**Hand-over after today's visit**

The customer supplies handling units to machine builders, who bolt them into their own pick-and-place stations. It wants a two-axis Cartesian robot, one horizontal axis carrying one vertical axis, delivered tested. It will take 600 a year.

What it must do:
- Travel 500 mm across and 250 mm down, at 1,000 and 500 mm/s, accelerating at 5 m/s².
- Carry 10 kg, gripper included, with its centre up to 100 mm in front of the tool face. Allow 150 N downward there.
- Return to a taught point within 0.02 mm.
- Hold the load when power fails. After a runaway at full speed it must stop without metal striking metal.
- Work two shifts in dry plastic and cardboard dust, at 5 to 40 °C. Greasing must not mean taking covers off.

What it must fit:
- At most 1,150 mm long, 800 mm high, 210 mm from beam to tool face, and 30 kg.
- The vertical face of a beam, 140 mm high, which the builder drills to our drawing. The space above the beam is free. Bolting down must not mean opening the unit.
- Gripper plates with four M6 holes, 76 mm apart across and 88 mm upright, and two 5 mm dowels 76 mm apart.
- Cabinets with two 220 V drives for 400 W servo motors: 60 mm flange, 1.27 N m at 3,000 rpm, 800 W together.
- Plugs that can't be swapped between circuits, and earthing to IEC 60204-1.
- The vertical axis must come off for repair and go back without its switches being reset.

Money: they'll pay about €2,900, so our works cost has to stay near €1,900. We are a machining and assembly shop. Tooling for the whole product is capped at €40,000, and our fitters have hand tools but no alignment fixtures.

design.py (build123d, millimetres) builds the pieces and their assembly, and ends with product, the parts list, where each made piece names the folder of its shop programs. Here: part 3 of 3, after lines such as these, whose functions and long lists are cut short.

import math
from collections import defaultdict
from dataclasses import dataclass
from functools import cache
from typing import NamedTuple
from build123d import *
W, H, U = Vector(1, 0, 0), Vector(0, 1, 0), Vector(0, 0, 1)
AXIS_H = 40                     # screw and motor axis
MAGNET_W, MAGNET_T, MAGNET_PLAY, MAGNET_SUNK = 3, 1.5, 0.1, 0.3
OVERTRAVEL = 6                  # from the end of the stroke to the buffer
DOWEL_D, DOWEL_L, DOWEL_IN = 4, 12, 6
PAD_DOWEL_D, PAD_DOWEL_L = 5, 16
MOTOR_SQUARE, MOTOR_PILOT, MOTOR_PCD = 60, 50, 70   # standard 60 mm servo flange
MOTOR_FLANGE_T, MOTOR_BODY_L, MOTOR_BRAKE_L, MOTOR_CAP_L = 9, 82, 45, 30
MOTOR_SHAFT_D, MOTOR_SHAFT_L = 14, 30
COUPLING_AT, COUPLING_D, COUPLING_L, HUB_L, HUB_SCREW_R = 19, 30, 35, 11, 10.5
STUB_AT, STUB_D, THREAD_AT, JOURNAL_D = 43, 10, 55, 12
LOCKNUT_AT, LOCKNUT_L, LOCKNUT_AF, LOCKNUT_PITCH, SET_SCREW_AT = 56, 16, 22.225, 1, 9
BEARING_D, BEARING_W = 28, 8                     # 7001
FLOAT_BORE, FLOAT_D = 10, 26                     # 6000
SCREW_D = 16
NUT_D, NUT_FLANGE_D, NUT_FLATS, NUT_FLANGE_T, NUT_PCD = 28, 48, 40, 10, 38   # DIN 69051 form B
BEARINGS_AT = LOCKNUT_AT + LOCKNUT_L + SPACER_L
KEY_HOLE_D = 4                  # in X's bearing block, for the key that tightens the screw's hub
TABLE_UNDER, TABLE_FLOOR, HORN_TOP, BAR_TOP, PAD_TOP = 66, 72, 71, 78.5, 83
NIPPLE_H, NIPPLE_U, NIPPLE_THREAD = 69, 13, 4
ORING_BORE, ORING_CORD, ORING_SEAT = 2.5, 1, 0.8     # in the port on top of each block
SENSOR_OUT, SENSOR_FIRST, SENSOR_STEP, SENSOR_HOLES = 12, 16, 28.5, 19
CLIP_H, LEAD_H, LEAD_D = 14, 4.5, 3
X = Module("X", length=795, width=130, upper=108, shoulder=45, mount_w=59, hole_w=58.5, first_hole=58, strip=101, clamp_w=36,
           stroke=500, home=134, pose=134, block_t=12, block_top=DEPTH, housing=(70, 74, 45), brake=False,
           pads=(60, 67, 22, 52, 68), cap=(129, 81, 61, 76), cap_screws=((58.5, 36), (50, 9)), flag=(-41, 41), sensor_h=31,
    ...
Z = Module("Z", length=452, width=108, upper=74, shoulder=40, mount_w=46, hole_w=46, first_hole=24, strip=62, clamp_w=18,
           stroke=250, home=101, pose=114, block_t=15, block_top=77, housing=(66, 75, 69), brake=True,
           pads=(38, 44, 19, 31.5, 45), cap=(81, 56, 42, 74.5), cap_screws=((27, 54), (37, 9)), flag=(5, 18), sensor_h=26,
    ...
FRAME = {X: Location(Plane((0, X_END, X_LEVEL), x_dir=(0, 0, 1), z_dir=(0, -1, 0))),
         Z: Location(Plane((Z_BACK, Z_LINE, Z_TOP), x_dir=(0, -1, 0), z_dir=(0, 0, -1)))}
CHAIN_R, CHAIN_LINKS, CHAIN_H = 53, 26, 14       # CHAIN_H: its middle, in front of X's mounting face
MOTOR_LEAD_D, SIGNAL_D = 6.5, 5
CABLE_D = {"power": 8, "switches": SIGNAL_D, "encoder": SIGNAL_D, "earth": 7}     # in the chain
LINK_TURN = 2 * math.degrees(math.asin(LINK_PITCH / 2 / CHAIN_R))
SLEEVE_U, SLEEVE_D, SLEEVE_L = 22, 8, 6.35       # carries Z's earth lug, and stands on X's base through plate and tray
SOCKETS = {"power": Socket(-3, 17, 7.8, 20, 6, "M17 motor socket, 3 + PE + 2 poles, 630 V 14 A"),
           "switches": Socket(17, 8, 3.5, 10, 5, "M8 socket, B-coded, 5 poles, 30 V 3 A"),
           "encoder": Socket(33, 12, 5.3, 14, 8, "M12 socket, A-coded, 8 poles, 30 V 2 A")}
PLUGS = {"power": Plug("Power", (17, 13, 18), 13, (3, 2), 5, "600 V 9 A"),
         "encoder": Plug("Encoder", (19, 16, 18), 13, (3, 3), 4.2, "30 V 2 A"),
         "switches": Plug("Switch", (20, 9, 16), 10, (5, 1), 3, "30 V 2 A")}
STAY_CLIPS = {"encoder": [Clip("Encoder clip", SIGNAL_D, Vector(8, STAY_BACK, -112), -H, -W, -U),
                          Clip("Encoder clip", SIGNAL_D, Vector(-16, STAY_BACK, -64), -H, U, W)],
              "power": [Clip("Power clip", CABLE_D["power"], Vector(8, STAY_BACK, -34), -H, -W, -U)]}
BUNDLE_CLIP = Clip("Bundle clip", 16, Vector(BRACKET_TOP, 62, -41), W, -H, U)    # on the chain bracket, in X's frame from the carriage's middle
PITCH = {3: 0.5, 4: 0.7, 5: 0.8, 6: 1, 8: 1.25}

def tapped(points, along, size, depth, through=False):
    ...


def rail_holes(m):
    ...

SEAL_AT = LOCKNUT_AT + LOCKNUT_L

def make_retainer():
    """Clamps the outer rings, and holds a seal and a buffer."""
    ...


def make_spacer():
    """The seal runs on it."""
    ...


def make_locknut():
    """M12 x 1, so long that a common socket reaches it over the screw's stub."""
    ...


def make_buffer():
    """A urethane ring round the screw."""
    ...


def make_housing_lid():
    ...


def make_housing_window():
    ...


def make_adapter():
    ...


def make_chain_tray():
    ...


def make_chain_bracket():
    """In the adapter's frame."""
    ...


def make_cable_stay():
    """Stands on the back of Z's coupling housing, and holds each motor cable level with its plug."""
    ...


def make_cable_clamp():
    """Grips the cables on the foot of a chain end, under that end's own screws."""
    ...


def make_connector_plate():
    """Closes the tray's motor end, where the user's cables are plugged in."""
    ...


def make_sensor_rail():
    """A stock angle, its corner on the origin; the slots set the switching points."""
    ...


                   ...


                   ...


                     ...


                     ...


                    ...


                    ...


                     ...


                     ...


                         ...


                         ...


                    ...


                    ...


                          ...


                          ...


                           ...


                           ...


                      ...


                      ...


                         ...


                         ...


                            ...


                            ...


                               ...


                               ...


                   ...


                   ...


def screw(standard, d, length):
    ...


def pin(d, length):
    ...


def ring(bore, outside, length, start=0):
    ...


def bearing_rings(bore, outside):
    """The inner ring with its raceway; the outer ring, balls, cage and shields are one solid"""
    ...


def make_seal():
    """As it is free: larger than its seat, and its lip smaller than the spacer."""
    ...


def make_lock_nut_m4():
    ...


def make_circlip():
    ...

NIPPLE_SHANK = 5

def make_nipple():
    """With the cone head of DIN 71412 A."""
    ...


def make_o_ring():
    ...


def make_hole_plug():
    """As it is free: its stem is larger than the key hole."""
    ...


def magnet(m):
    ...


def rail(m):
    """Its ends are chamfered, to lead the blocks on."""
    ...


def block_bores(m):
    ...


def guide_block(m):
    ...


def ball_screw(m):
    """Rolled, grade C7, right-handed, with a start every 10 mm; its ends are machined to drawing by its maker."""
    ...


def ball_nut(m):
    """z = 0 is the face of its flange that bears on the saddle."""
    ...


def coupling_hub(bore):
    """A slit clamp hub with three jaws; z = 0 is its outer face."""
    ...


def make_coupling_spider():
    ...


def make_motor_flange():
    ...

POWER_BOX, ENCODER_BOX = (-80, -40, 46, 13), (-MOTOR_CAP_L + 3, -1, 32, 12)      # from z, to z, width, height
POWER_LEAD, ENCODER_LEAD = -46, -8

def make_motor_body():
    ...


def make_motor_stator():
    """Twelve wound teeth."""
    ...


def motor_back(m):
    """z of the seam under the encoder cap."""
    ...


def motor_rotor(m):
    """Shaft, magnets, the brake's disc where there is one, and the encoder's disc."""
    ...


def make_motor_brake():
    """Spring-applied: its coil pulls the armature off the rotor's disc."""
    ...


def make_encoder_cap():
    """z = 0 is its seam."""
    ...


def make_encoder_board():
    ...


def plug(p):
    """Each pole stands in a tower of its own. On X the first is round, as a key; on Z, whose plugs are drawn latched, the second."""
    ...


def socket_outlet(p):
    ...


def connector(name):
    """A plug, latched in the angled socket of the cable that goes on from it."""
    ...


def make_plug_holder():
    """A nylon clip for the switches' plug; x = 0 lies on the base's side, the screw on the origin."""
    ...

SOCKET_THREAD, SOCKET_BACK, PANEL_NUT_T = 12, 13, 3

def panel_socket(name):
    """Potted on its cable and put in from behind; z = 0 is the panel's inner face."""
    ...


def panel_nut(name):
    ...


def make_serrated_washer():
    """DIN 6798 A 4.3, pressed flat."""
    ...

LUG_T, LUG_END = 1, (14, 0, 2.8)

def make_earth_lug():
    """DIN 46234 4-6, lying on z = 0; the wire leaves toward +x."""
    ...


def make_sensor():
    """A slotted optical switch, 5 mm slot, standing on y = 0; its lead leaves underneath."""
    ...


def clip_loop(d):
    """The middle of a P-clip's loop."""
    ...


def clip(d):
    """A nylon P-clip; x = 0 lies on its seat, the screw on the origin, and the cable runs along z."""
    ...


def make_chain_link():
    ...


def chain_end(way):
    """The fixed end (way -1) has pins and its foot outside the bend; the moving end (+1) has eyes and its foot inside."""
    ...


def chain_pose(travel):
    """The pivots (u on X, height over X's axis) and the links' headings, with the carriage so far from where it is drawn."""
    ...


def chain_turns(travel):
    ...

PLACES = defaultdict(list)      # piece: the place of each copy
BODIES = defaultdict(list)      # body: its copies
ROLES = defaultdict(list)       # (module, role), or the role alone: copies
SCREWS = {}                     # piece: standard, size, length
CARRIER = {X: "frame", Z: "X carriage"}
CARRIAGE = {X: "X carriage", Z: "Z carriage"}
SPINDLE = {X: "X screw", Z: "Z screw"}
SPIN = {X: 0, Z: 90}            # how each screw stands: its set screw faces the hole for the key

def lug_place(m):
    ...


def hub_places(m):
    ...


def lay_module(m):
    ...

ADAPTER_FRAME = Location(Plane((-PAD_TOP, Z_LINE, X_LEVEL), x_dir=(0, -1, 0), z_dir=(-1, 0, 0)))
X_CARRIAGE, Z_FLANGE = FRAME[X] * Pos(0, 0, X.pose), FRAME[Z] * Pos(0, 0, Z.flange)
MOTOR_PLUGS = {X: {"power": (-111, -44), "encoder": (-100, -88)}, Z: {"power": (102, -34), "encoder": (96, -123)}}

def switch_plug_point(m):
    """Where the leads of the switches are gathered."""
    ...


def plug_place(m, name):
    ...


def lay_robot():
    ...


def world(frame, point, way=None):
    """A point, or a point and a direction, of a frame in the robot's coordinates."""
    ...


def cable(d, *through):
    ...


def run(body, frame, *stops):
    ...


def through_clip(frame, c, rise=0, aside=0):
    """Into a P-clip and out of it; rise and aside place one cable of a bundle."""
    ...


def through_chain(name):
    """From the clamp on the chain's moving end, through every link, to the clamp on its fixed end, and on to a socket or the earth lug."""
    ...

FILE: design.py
def motor_leads(m):
    s = math.copysign(1, MOTOR_PLUGS[m]["power"][0])
    starts = ((POWER_BOX[3], POWER_LEAD), (ENCODER_BOX[3], motor_back(m) + ENCODER_LEAD))
    return [cable(d, run(CARRIER[m], FRAME[m], ((s * (MOTOR_SQUARE / 2 + box), AXIS_H, m.flange + z), W * s), ((w, AXIS_H, m.flange + to), W * s)))
            for d, (box, z), (w, to) in zip((MOTOR_LEAD_D, SIGNAL_D), starts, MOTOR_PLUGS[m].values())]


def switch_lead(m, k):
    """From under switch k, close along the side of the base, to the plug at its motor end."""
    u, side, past = m.sensors[k], -m.width / 2, m.sensors[0] - 26
    out, (lane, h) = side - SENSOR_OUT, [(side - 6.3, LEAD_H + 4), (side - 6.3, LEAD_H), (side + clip_loop(LEAD_D).X, LEAD_H)][k]
    stops = [((out, m.sensor_h, u), -H), ((out, h + 14, u), -H), ((lane if k == 0 else (out + lane) / 2, h, u - 15), -U)]
    stops += [((lane, h, at), -U) for at in ([], [u - 36], [u - 45, *reversed(m.clips), m.sensors[0]])[k] + [past]]
    return cable(LEAD_D, run(CARRIER[m], FRAME[m], *stops, (switch_plug_point(m) + H * 3.5 * (1 - k), -U)))


# The ways of the chain's cables over X's carriage, in X's frame from its middle: to the stay, from there to the bundle clip, and on to the chain
WAYS = {"power": ([((258, 107, 117), (0, -0.9, -1))], [((214, 96, -48), (-1, -0.2, 0))], [((182, 11, -36), (0, -1, 0.8))]),
        "encoder": ([((338, 100, 38), (-0.1, -0.2, -1))], [((248, 90, -22), (-1, 0.2, -0.3))], []),
        "switches": ([], [((136, 81, -75), (1, -0.1, -0.3)), ((172, 87, -58), (0.6, -0.4, 1))], [((177, 22, -33), (0, -1, 0.9))]),
        "earth": ([], [((165, 103, -55), (1, -0.9, 0.9))], [((181, 37, -27), (-0.1, -0.9, 1))])}
BUNDLE = {"power": (0, -4), "earth": (0, 4.5), "encoder": (5.5, 0), "switches": (-5.5, 0)}     # each one's place in that clip


def chain_cable(name):
    start = (lug_place(Z), (LUG_END, (1, 0, 0.15))) if name == "earth" else (plug_place(Z, name), (socket_outlet(PLUGS[name]), W))
    to_stay, to_bundle, to_chain = [run("X carriage", X_CARRIAGE, *way) for way in WAYS[name]]
    return cable(CABLE_D[name], run("X carriage", *start), to_stay, *[through_clip(Z_FLANGE, c) for c in STAY_CLIPS.get(name, [])],
                 to_bundle, through_clip(X_CARRIAGE, BUNDLE_CLIP, *BUNDLE[name]), to_chain, through_chain(name))


def cables():
    return [*motor_leads(X), *motor_leads(Z), *[switch_lead(m, k) for m in (X, Z) for k in range(3)], *[chain_cable(name) for name in WAYS]]


# ================================================================ assembly
def step(frame, role, way, travel=60):
    return {"put": ROLES[role], "from": world(frame, (0, 0, 0), way)[1], "travel": travel}


def bond_steps(frame, role, way):
    """The washers come captive on their screws."""
    return [s for screw_, washer in zip(ROLES[role, "screws"], ROLES[role, "washers"]) for s in (
        {"group": screw_, "steps": [{"put": [screw_]}, {**step(frame, None, -way, 30), "put": [washer]}]}, {**step(frame, None, way), "put": [f"@{screw_}"]})]


def second_rail_steps(m):
    """The second rail is pushed through its two blocks, which place it. Its screws are tightened beside the carriage as that is run along."""
    f, screws = FRAME[m], dict(zip(ROLES[m, "second rail screws"], rail_holes(m)))
    covered = [name for name, u in screws.items() if -m.saddle[0] - 5 < u - m.pose < m.saddle[1] + NUT_FLANGE_T + 10]
    carriage = [name for role in ("saddle", "blocks", "O-rings", "block screws", "table dowels", "nut", "nut screws") for name in ROLES[m, role]]
    shift = [200 * c for c in world(f, (0, 0, 0), U)[1]]
    return [step(f, (m, "second rail"), U, m.length), {**step(f, None, H, 80), "put": [name for name in screws if name not in covered]},
            {**step(f, None, H, 80), "put": covered, "aside": {name: shift for name in carriage}}]


def module_steps(m):
    f, n = FRAME[m], m.name
    spun = f * Rot(0, 0, SPIN[m])

    def steps(*rows):
        return [step(f, (m, role), *how) for role, *how in rows if ROLES[m, role]]

    def first(role):
        return {"put": ROLES[m, role]}

    def group(name, inside, way, travel):
        return [{"group": f"{n} {name}", "steps": inside}, {**step(f, None, way, travel), "put": [f"@{n} {name}"]}]

    retainer = [first("retainer"), *steps(("inner seal", -U), ("motor buffer", U))]
    head = [first("block"), *steps(("outer seal", -U), ("bearing 0", U), ("bearing 1", U)), *group("retainer", retainer, U, 40),
            *steps(("retainer screws", U), ("housing", -U), ("housing screws", U))]
    # The blocks are held against the saddle's keel while their screws are tightened; the nut is centred by its bore.
    drive = [first("blocks"), *steps(("O-rings", H), ("saddle", H), ("block screws", H), ("table dowels", H)),
             {**step(f, None, U, m.pose + m.saddle[1] + 90), "put": ROLES[m, "ball screw"] + ROLES[m, "nut"]},
             *steps(("nut screws", U), ("inner spacer", -U, 80)), *group("head", head, -U, 90),
             *steps(("outer spacer", -U, 100), ("locknut", -U, 100)), step(spun, (m, "pad"), H), step(spun, (m, "set screw"), H)]
    # The hubs' screws go in loose, and are tightened once the motor is on: through the opening, and on X through the key hole in the bearing block's side.
    motor_hub, screw_hub = hub_places(m)
    coupling = [first("screw hub"), step(screw_hub, (m, "screw hub screw"), H), *steps(("spider", -U), ("motor hub", -U)), step(motor_hub, (m, "motor hub screw"), H)]
    table_ = [first("table"), *steps(("lifting rollers", H), ("lifting pins", W, 150), ("pressing rollers", H), ("pressing pins", W, 150), ("nipples", -W))]
    # The carriage goes on to the datum rail alone. Each end block then hangs on the screw by its bearing, with 0.25 of play on its bolts,
    # and is bolted from outside while the carriage stands at its end of the stroke: so both bearings come to lie on the nut's axis.
    return [first("base"), *steps(("datum rail", H, 80), ("datum rail screws", H, 80), ("magnets", H), ("motor end dowels", -U), ("idle end dowels", U)),
            *group("drive", drive, -U, m.length + 20), *second_rail_steps(m), *steps(("block bolts", -U)),
            *group("idle end", [first("idle block"), *steps(("idle buffer", -U))], U, 70), *steps(("floating", U)),
            {"put": ROLES[m, "circlip"], "in_place": "opened"}, *steps(("idle screws", U), ("end cap", U), ("end cap screws", U)),
            *group("coupling", coupling, -U, 70), *steps(("motor", -U), ("motor screws", -U, 180), ("hole plug", W), ("lid", H), ("lid screws", H)),
            *group("table", table_, H, 40), *steps(("table screws", H)), {"put": ROLES[m, "strip"], "in_place": "threaded"},
            *steps(("clamps", H), ("clamp screws", H), ("flag", -W), ("flag screws", -W), ("cap", H), ("cap screws", H), ("plugs", W * math.copysign(1, MOTOR_PLUGS[m]["power"][0]))),
            *switch_steps(m)]


def switch_steps(m):
    """The switches are screwed to their rails on the bench, and slide over the flag from the ends."""
    f, out = FRAME[m], []
    for end, way in (("near", -U), ("far", U)):
        inside = [{"put": ROLES[m, f"{end} rail"]}, step(f, (m, f"{end} switches"), H), step(f, (m, f"{end} switch screws"), H)]
        out += [{"group": f"{m.name} {end} switches", "steps": inside}, {**step(f, None, way, 200), "put": [f"@{m.name} {end} switches"]}]
    return [*out, *[step(f, (m, role), -W) for role in ("sensor rail screws", "clips", "clip screws", "holder", "holder screw", "earth lug")],
            *bond_steps(f, (m, "earth"), -W), step(f, (m, "switch plug"), -U, 40)]


def order():
    f, a = FRAME[X], ADAPTER_FRAME
    plate = [{"put": ROLES["adapter"]}, step(a, "Z dowels", U), step(a, "X dowels", -U)]
    z_axis = [*module_steps(Z), *[step(FRAME[Z], role, -H) for role in ("stay", "stay screws", "stay clips", "stay clip screws")],
              {"group": "adapter", "steps": plate}, {**step(a, None, -U), "put": ["@adapter"]}, step(a, "Z bolts", -U),
              step(a, "bracket", -U), step(a, "bracket screws", -U), step(f, "bracket clips", W), step(f, "bracket clip screws", W)]
    sockets = [{"put": ROLES["plate"]}, step(f, "sockets", U), step(f, "socket nuts", -U, 20)]
    return [*module_steps(X), step(f, "tray", W), step(f, "tray screws", W), {"group": "connector plate", "steps": sockets},
            {**step(f, None, W), "put": ["@connector plate"]}, *bond_steps(f, "plate", W), step(f, "sleeve", W), step(f, "tray lug", W), *bond_steps(f, "tray lug", W),
            {"group": "Z axis", "steps": z_axis}, {**step(f, None, H, 200), "put": ["@Z axis"]}, step(f, "X bolts", H),
            step(f, "fixed end", W), step(f, "moving end", W), *[{"put": [link], "in_place": "opened"} for link in ROLES["links"]],
            step(f, "cable clamps", W), step(f, "cable clamp screws", W), step(f, "moving end nuts", -W, 20)]


def joins(m):
    def each(role, other, how):
        return [[name, ROLES[m, other][0], how] for name in ROLES[m, role]]

    return [*each("magnets", "base", "glue"), *each("motor end dowels", "base", "press"), *each("idle end dowels", "base", "press"), *each("table dowels", "saddle", "press"),
            *each("outer seal", "block", "press"), *each("inner seal", "retainer", "press"), *each("motor buffer", "retainer", "snap"), *each("idle buffer", "idle block", "snap"),
            *each("lifting pins", "table", "press"), *each("pressing pins", "table", "press"), *each("circlip", "ball screw", "snap"),
            *each("hole plug", "block", "press"), *each("switch plug", "holder", "clamp"),
            *each("screw hub", "ball screw", "clamp"), [ROLES[m, "motor hub"][0], f"{m.name} motor rotor-1", "clamp"]]


# ================================================================ motion
def travel(m):
    return [m.home - m.pose - OVERTRAVEL, m.home - m.pose + m.stroke + OVERTRAVEL]


def joints():
    out, (pivots, _), turns = [], chain_pose(0), chain_turns(0)
    for m in (X, Z):
        at, way = world(FRAME[m], (0, AXIS_H, m.pose), U)
        out.append({"name": m.name, "type": "slide", "on": CARRIER[m], "moves": CARRIAGE[m], "at": at, "axis": way, "range": travel(m)})
        out.append({"name": SPINDLE[m], "type": "hinge", "on": CARRIER[m], "moves": SPINDLE[m], "at": world(FRAME[m], (0, AXIS_H, m.flange + BEARINGS_AT + BEARING_W)), "axis": way})
    for k, turn in enumerate(turns):
        at, way = world(FRAME[X], (pivots[k][1], CHAIN_H, pivots[k][0]), H)
        out.append({"name": f"link {k + 1}", "type": "hinge", "on": f"link {k}" if k else "frame", "moves": f"link {k + 1}", "at": at, "axis": way,
                    "range": [round(-turn, 3), round(LINK_TURN - turn, 3)], "limp": True})
    return out


def show():
    drawn, frames, far = chain_turns(0), 20, 480

    def cross(start, end):
        places = [start + (end - start) * (1 - math.cos(math.pi * k / frames)) / 2 for k in range(1, frames + 1)]
        return [{"move": {"X": round(x, 3), **{f"link {k + 1}": round(now - was, 3) for k, (now, was) in enumerate(zip(chain_turns(x), drawn))}},
                 "seconds": 1 / 12, "steady": True} for x in places]

    dip = lambda depth: [{"move": {"Z": depth}, "seconds": 0.75}, {"move": {"Z": 0}, "seconds": 0.75}]
    return [*dip(230), *cross(0, far), *dip(180), *cross(far, 0)]


# ================================================================ the list of pieces
SILVER, CREAM, BLACK = "aluminium", "#ebe5dc plastic", "#262626 plastic"
MOTOR = "AC servo motor, 60 mm flange, 400 W 220 V 2.8 A, 1.27 N m at 3000 rpm, with 17-bit encoder (on Z with 24 V 1.3 N m spring brake)"
CHAIN = "cable carrier 23 x 40, pitch 38, R53"
COUPLING = "jaw coupling 30 x 35, clamp hubs 10 and 14, 7.4 N m"


def threads(bores):
    return [{"male": False, "d": b.tap, "pitch": PITCH[b.tap], "from": list(b.at), "to": list(b.at + b.along * b.finished)} for b in bores]


def male(d, pitch, start, end):
    return [{"male": True, "d": d, "pitch": pitch, "from": [0, 0, start], "to": [0, 0, end]}]


def pieces():
    def made(name, material, finish, **more):
        return {name: {"folder": name.lower().replace(" ", "_"), "material": material, "finish": finish, **more}}

    def bought(name, what, material, finish=None, grams=None, **more):
        return {name: {"bought": what, "material": material, "finish": finish or material, **({"grams": grams} if grams else {}), **more}}

    extruded, plate, sheet, steel = "aluminium 6063-T6", "aluminium 6061-T6", "aluminium 5052-H32", "bearing steel 100Cr6"
    rows = [made("Retainer", "steel C45", "blackened steel"), made("Spacer", "steel C45", "steel"), made("Locknut", "steel C45", "blackened steel"),
            made("Buffer", "TPU", "#c9862a plastic"), made("Housing lid", plate, SILVER), made("Housing window", "acrylic", "clear"), made("Adapter", plate, SILVER),
            made("Chain tray", sheet, SILVER), made("Chain bracket", sheet, SILVER), made("Connector plate", sheet, SILVER), made("Sensor rail", extruded, SILVER),
            made("Cable clamp", plate, SILVER), made("Cable stay", sheet, SILVER)]
    for m in (X, Z):
        n, g = m.name, m.guide
        guide = f"linear guide {g.rail_w} x {g.rail_h}, rail with two ball blocks, grease ports on top"
        ball = f"ball screw {SCREW_D} x {m.lead} C7 with flanged nut, oil hole in its body"
        rows += [made(f"{n} {p}", extruded, SILVER) for p in ("base", "saddle", "table", "coupling housing")]
        rows += [made(f"{n} {p}", plate, SILVER) for p in ("idle block", "bearing block")] + [made(f"{n} {p}", "ABS", CREAM) for p in ("carriage cap", "end cap")]
        rows += [made(f"{n} {p}", "stainless steel 304", "stainless steel") for p in ("strip clamp", "flag", "roller pin")]
        rows += [made(f"{n} roller", "acetal (POM)", "white plastic"), made(f"{n} strip", "stainless spring steel 301", "stainless steel", flexible=True),
                 bought(f"{n} rail", guide, steel, "steel"), bought(f"{n} guide block", guide, steel, "steel", 150 if m is X else 54, threads=threads(block_bores(m))),
                 bought(f"{n} ball screw", ball, steel, "steel", threads=male(JOURNAL_D, LOCKNUT_PITCH, THREAD_AT, SEAL_AT + 1)),
                 bought(f"{n} ball nut", ball, "case-hardening steel 16MnCr5", "steel"),
                 bought(f"{n} magnet strip", f"flexible ferrite magnet strip {MAGNET_W} x {MAGNET_T} x {m.length}", "rubber", "black rubber", round(m.length * 0.016)),
                 bought(f"{n} motor rotor", MOTOR, "steel C45", "steel", 300 + 70 * m.brake)]
    for kind, what in (("Thrust", "angular-contact ball bearing 7001, 12 x 28 x 8, matched pair"), ("Floating", "shielded ball bearing 6000ZZ, 10 x 26 x 8")):
        rows += [bought(f"{kind} bearing {part} ring", what, steel, "steel", grams) for part, grams in (("inner", 6), ("outer", 15))]
    for name, p in PLUGS.items():
        s, poles = SOCKETS[name], f"{p.poles[0]} x {p.poles[1]} poles at {p.pitch} mm, {p.rating}"
        rows += [bought(f"{p.name} plug", f"latching plug, round key in tower 1, {poles}", "PA6 V0", BLACK, 9),
                 bought(f"{p.name} plug and socket", f"latching plug, round key in tower 2, with its angled cable socket, {poles}", "PA6 V0", BLACK, 15),
                 bought(f"{p.name} socket", f"rear-mounted {s.kind}", "brass C360", "chrome", threads=male(s.thread, 1, 0, -SOCKET_THREAD)),
                 bought(f"{p.name} socket nut", f"panel nut M{s.thread} x 1", "brass C360", "chrome", threads=[{**male(s.thread, 1, 0, PANEL_NUT_T)[0], "male": False}])]
    rows += [bought("Seal", "rotary shaft seal 16 x 24 x 4", "rubber NBR", "black rubber"), bought("Circlip", "circlip DIN 471 10 x 1", "spring steel", "blackened steel", flexible=True),
             bought("Copper pad", "copper pad 2.4 x 1 for an M3 set screw", "copper"), bought("Hole plug", f"push-in blanking plug for a {KEY_HOLE_D} mm hole", "rubber NBR", "black rubber"),
             bought("Grease nipple", f"grease nipple M{NIPPLE_THREAD}, cone head DIN 71412 A", "brass C360", "brass", threads=male(NIPPLE_THREAD, PITCH[NIPPLE_THREAD], 0, -NIPPLE_SHANK)),
             bought("O-ring", f"ORING {ORING_BORE}x{ORING_CORD}", "rubber NBR", "black rubber"),
             *[bought(hub, COUPLING, "aluminium 7075-T6", SILVER, threads=threads(tapped([(HUB_SCREW_R, -0.5, HUB_L / 2)], -H, 3, 10))) for hub in ("Motor hub", "Screw hub")],
             bought("Coupling spider", COUPLING, "TPU", "#c0281e plastic"),
             bought("Motor flange", MOTOR, "aluminium A380", SILVER, 80), bought("Motor body", MOTOR, "aluminium A380", "#262626 paint", 250),
             bought("Motor stator", MOTOR, "electrical steel M270-35A", "copper", 520), bought("Motor front bearing", MOTOR, steel, "steel", 30),
             bought("Motor rear bearing", MOTOR, steel, "steel", 19), bought("Motor brake", MOTOR, "mild steel S235", "#262626 paint", 430),
             bought("Encoder cap", MOTOR, "PBT-GF30", BLACK, 60), bought("Encoder board", MOTOR, "FR4", "#1d6b3a plastic", 10),
             bought("Earth lug", "ring terminal DIN 46234 4-6, tinned", "copper", "steel"), bought("Serrated washer", "serrated lock washer DIN 6798 A 4.3", "stainless steel 304", "stainless steel"),
             bought("Earth sleeve", f"spacer sleeve 4.3 x {SLEEVE_D} x {SLEEVE_L}, tinned", "brass C360", "steel"), bought("Plug holder", "screw-on clip for a 20 x 9 plug", "PA6", BLACK),
             *[bought(c.piece, f"P-clip for {c.d} mm", "PA6", BLACK) for c in (*STAY_CLIPS["encoder"], *STAY_CLIPS["power"], BUNDLE_CLIP)],
             bought("Slot switch", "slotted optical switch, 5 mm slot, 24 V 35 mA, NPN, with lead", "PBT-GF30", BLACK, 5), bought("Lead clip", "cable clip for a 3 mm lead", "PA6", BLACK),
             bought("Chain link", CHAIN, "PA6-GF30", BLACK), bought("Chain fixed end", CHAIN, "PA6-GF30", BLACK), bought("Chain moving end", CHAIN, "PA6-GF30", BLACK),
             {"Dowel": {"bought": f"ISO2338 {DOWEL_D}x{DOWEL_L}"}, "Adapter dowel": {"bought": f"ISO2338 {PAD_DOWEL_D}x{PAD_DOWEL_L}"}, "Lock nut M4": {"bought": "ISO10511 M4"}},
             {name: {"bought": f"{standard} M{d}x{length}", "finish": "stainless steel"} for name, (standard, d, length) in SCREWS.items()}]
    return {name: entry for row in rows for name, entry in row.items()}

def copies(name, piece):
    return [place * piece for place in PLACES[name]]


def screw_copies(name):
    return copies(name, screw(*SCREWS[name]))


if __name__ == "__main__":
    lay_module(X)
    lay_module(Z)
    lay_robot()
    thrust, floating = bearing_rings(JOURNAL_D, BEARING_D), bearing_rings(FLOAT_BORE, FLOAT_D)
    assembly = Compound(children=[
        *copies("X base", make_x_base()),  # X base
        *copies("Z base", make_z_base()),  # Z base
        *copies("X saddle", make_x_saddle()),  # X saddle
        *copies("Z saddle", make_z_saddle()),  # Z saddle
        *copies("X table", make_x_table()),  # X table
        *copies("Z table", make_z_table()),  # Z table
        *copies("X roller", make_x_roller()),  # X roller
        *copies("Z roller", make_z_roller()),  # Z roller
        *copies("X roller pin", make_x_roller_pin()),  # X roller pin
        *copies("Z roller pin", make_z_roller_pin()),  # Z roller pin
        *copies("X strip", make_x_strip()),  # X strip
        *copies("Z strip", make_z_strip()),  # Z strip
        *copies("X strip clamp", make_x_strip_clamp()),  # X strip clamp
        *copies("Z strip clamp", make_z_strip_clamp()),  # Z strip clamp
        *copies("X carriage cap", make_x_carriage_cap()),  # X carriage cap
        *copies("Z carriage cap", make_z_carriage_cap()),  # Z carriage cap
        *copies("X end cap", make_x_end_cap()),  # X end cap
        *copies("Z end cap", make_z_end_cap()),  # Z end cap
        *copies("X idle block", make_x_idle_block()),  # X idle block
        *copies("Z idle block", make_z_idle_block()),  # Z idle block
        *copies("X bearing block", make_x_bearing_block()),  # X bearing block
        *copies("Z bearing block", make_z_bearing_block()),  # Z bearing block
        *copies("X coupling housing", make_x_coupling_housing()),  # X coupling housing
        *copies("Z coupling housing", make_z_coupling_housing()),  # Z coupling housing
        *copies("X flag", make_x_flag()),  # X flag
        *copies("Z flag", make_z_flag()),  # Z flag
        *copies("Retainer", make_retainer()),  # Retainer
        *copies("Spacer", make_spacer()),  # Spacer
        *copies("Locknut", make_locknut()),  # Locknut
        *copies("Buffer", make_buffer()),  # Buffer
        *copies("Housing lid", make_housing_lid()),  # Housing lid
        *copies("Housing window", make_housing_window()),  # Housing window
        *copies("Adapter", make_adapter()),  # Adapter
        *copies("Chain tray", make_chain_tray()),  # Chain tray
        *copies("Chain bracket", make_chain_bracket()),  # Chain bracket
        *copies("Connector plate", make_connector_plate()),  # Connector plate
        *copies("Sensor rail", make_sensor_rail()),  # Sensor rail
        *copies("Cable clamp", make_cable_clamp()),  # Cable clamp
        *copies("Cable stay", make_cable_stay()),  # Cable stay
        *copies("X rail", rail(X)),  # X rail
        *copies("X guide block", guide_block(X)),  # X guide block
        *copies("X ball screw", ball_screw(X)),  # X ball screw
        *copies("X ball nut", ball_nut(X)),  # X ball nut
        *copies("X magnet strip", magnet(X)),  # X magnet strip
        *copies("X motor rotor", motor_rotor(X)),  # X motor rotor
        *copies("Z rail", rail(Z)),  # Z rail
        *copies("Z guide block", guide_block(Z)),  # Z guide block
        *copies("Z ball screw", ball_screw(Z)),  # Z ball screw
        *copies("Z ball nut", ball_nut(Z)),  # Z ball nut
        *copies("Z magnet strip", magnet(Z)),  # Z magnet strip
        *copies("Z motor rotor", motor_rotor(Z)),  # Z motor rotor
        *copies("Thrust bearing inner ring", thrust[0]),  # Thrust bearing inner ring
        *copies("Thrust bearing outer ring", thrust[1]),  # Thrust bearing outer ring
        *copies("Floating bearing inner ring", floating[0]),  # Floating bearing inner ring
        *copies("Floating bearing outer ring", floating[1]),  # Floating bearing outer ring
        *copies("Seal", make_seal()),  # Seal
        *copies("Circlip", make_circlip()),  # Circlip
        *copies("Copper pad", pin(2.4, 1)),  # Copper pad
        *copies("Grease nipple", make_nipple()),  # Grease nipple
        *copies("O-ring", make_o_ring()),  # O-ring
        *copies("Hole plug", make_hole_plug()),  # Hole plug
        *copies("Motor hub", coupling_hub(MOTOR_SHAFT_D)),  # Motor hub
        *copies("Screw hub", coupling_hub(STUB_D)),  # Screw hub
        *copies("Coupling spider", make_coupling_spider()),  # Coupling spider
        *copies("Motor flange", make_motor_flange()),  # Motor flange
        *copies("Motor body", make_motor_body()),  # Motor body
        *copies("Motor stator", make_motor_stator()),  # Motor stator
        *copies("Motor front bearing", ring(15.05, 32, 9, -9)),  # Motor front bearing
        *copies("Motor rear bearing", ring(10.05, 26, 8, 1 - MOTOR_BODY_L)),  # Motor rear bearing
        *copies("Motor brake", make_motor_brake()),  # Motor brake
        *copies("Encoder cap", make_encoder_cap()),  # Encoder cap
        *copies("Encoder board", make_encoder_board()),  # Encoder board
        *copies("Power plug", plug(PLUGS["power"])),  # Power plug
        *copies("Power plug and socket", connector("power")),  # Power plug and socket
        *copies("Power socket", panel_socket("power")),  # Power socket
        *copies("Power socket nut", panel_nut("power")),  # Power socket nut
        *copies("Encoder plug", plug(PLUGS["encoder"])),  # Encoder plug
        *copies("Encoder plug and socket", connector("encoder")),  # Encoder plug and socket
        *copies("Encoder socket", panel_socket("encoder")),  # Encoder socket
        *copies("Encoder socket nut", panel_nut("encoder")),  # Encoder socket nut
        *copies("Switch plug", plug(PLUGS["switches"])),  # Switch plug
        *copies("Switch plug and socket", connector("switches")),  # Switch plug and socket
        *copies("Switch socket", panel_socket("switches")),  # Switch socket
        *copies("Switch socket nut", panel_nut("switches")),  # Switch socket nut
        *copies("Plug holder", make_plug_holder()),  # Plug holder
        *copies("Earth lug", make_earth_lug()),  # Earth lug
        *copies("Earth sleeve", ring(4.3, SLEEVE_D, SLEEVE_L)),  # Earth sleeve
        *copies("Serrated washer", make_serrated_washer()),  # Serrated washer
        *copies("Slot switch", make_sensor()),  # Slot switch
        *copies("Lead clip", clip(LEAD_D)),  # Lead clip
        *copies("Encoder clip", clip(CABLE_D["encoder"])),  # Encoder clip
        *copies("Power clip", clip(CABLE_D["power"])),  # Power clip
        *copies("Bundle clip", clip(BUNDLE_CLIP.d)),  # Bundle clip
        *copies("Chain fixed end", chain_end(-1)),  # Chain fixed end
        *copies("Chain link", make_chain_link()),  # Chain link
        *copies("Chain moving end", chain_end(1)),  # Chain moving end
        *copies("Dowel", pin(DOWEL_D, DOWEL_L)),  # Dowel
        *copies("Adapter dowel", pin(PAD_DOWEL_D, PAD_DOWEL_L)),  # Adapter dowel
        *copies("Lock nut M4", make_lock_nut_m4()),  # Lock nut M4
        *screw_copies("Button screw M3x6"),  # Button screw M3x6
        *screw_copies("Button screw M3x8"),  # Button screw M3x8
        *screw_copies("Button screw M4x8"),  # Button screw M4x8
        *screw_copies("Button screw M4x10"),  # Button screw M4x10
        *screw_copies("Button screw M4x12"),  # Button screw M4x12
        *screw_copies("Button screw M4x16"),  # Button screw M4x16
        *screw_copies("Button screw M4x25"),  # Button screw M4x25
        *screw_copies("Button screw M5x20"),  # Button screw M5x20
        *screw_copies("Countersunk screw M3x10"),  # Countersunk screw M3x10
        *screw_copies("Countersunk screw M4x12"),  # Countersunk screw M4x12
        *screw_copies("Screw M3x6"),  # Screw M3x6
        *screw_copies("Screw M3x8"),  # Screw M3x8
        *screw_copies("Screw M3x12"),  # Screw M3x12
        *screw_copies("Screw M4x10"),  # Screw M4x10
        *screw_copies("Screw M4x14"),  # Screw M4x14
        *screw_copies("Screw M4x16"),  # Screw M4x16
        *screw_copies("Screw M5x12"),  # Screw M5x12
        *screw_copies("Screw M5x16"),  # Screw M5x16
        *screw_copies("Screw M5x18"),  # Screw M5x18
        *screw_copies("Screw M6x20"),  # Screw M6x20
        *screw_copies("Screw M8x25"),  # Screw M8x25
        *screw_copies("Set screw M3x4"),  # Set screw M3x4
    ])

    RATED_TORQUE, PEAK_TORQUE, RPM, EFFICIENCY = 1.27, 3.8, 3000, 0.87
    thrust_of = lambda m, torque: round(2000 * math.pi * torque * EFFICIENCY / m.lead)
    end_pivot = chain_pose(0)[0][-1]
    loop_at, loop_axis = world(FRAME[X], (end_pivot[1], CHAIN_H, end_pivot[0]), H)
    product = {
        "name": "Two-axis ball-screw Cartesian robot",
        "yearly": 600,
        "pieces": pieces(),
        "bodies": dict(BODIES),
        # Each buffer is pushed into its seat and swells into the groove behind it
        # Screws go in with medium threadlocker, but for those of the earth joints; those that touch ABS or acrylic, which it would craze, have a nylon patch.
        "joins": [*joins(X), *joins(Z), *[[dowel, "Adapter-1", "press"] for dowel in ROLES["X dowels"] + ROLES["Z dowels"]]],
        "joints": joints(),
        "loops": [{"between": [f"link {CHAIN_LINKS}", "X carriage"], "at": loop_at, "axis": loop_axis}],
        "couples": [{"follows": SPINDLE[m], "drive": m.name, "ratio": -360 / m.lead, "between": [f"{m.name} ball screw-1", f"{m.name} ball nut-1"], "unit": True} for m in (X, Z)],
        "stops": [{"joint": m.name, "at": at, "between": [f"{m.name} {part}-1", ROLES[m, buffer][0]]}
                  for m in (X, Z) for at, part, buffer in zip(travel(m), ("saddle", "ball nut"), ("motor buffer", "idle buffer"))],
        "bends": [[f"{m.name} strip-1", name] for m in (X, Z) for role in ("table", "saddle", "lifting rollers", "lifting pins", "pressing rollers", "pressing pins", "cap", "table screws", "table dowels") for name in ROLES[m, role]],
        "drives": [{"joint": m.name, "by": [f"Motor stator-{k}", f"{m.name} motor rotor-1"], "rated": thrust_of(m, RATED_TORQUE), "peak": thrust_of(m, PEAK_TORQUE),
                    "speed": RPM * m.lead / 60, "brake": m.brake} for k, m in enumerate((X, Z), 1)],
        "tools": [{"on": "Z table-1", "at": world(FRAME[Z], (0, PAD_TOP, Z.pose)), "payload_kg": 10}],
        # The robot works in a guarded cell. The drives, their 10 A breakers, the 1 A fuse of the 24 V, the contactor and the stop button are in the user's cabinet.
        # The stop button and the cell's door open the contactor on two channels, which takes the mains from both drives and the 24 V from the brake,
        # so that Z is held. Each drive guards its motor against overload.
        # Rails: 220 V three-phase from each drive, 2.8 A rated and 8.4 A peak, with earth; 24 V 0.3 A for the brake; 24 V 0.2 A for six switches; 5 V 0.15 A for each encoder.
        # Each rail has connectors of its own, which fit no other: 3 x 2 poles and M17 for the motors, 3 x 3 and M12 for the encoders, 5 x 1 and M8 for the switches.
        # X's plugs and their cable sockets have the round key in tower 1, Z's in tower 2, so that the axes can't be swapped either.
        # X motor: drive 1, by the power plug on its 6.5 mm lead. X encoder: drive 1's feedback input, by the encoder plug on its 5 mm lead.
        # Z motor and brake: drive 2 and its brake relay, by the M17 socket, an 8 mm chain cable (7 G 0.75 mm2, TPE, for bends of 5 d) and the motor's power plug.
        # Z encoder: drive 2's feedback input, by the M12 socket and a screened 5 mm chain cable.
        # Switches (two limits, normally closed, and home on each axis): the drives' inputs. The three 3 mm leads of an axis end in one plug;
        # X's is under the motor end, and from Z's a 5 mm chain cable (5 x 0.25 mm2) goes to the M8 socket. The drives' soft limits slow each axis to the ends of its stroke.
        # Earth: each motor by its power cable; X's base by the lug under its motor end, which takes the cabinet's 6 mm2 wire; Z's base by a sheathed
        # 6 mm2 wire of 7 mm through the chain, from the lug on its side to the lug in the tray, whose sleeve stands on X's base. Each lug has its own screw,
        # and a seat on a base that is masked for anodising. The connector plate is bonded by the serrated washers of its two screws, the tray by its bare countersinks.
        "cables": cables(),
        "order": order(),
        "show": show(),
        "stands": False,
        "mounted": ["X base-1"],
        "spec": {"grams": 23000, "volts": 220, "watts": 800,
                 "loads": [{"on": "Z table-1", "newtons": 150, "way": [0, 0, -1], "at": world(FRAME[Z], (0, PAD_TOP, Z.pose))}]},
    }
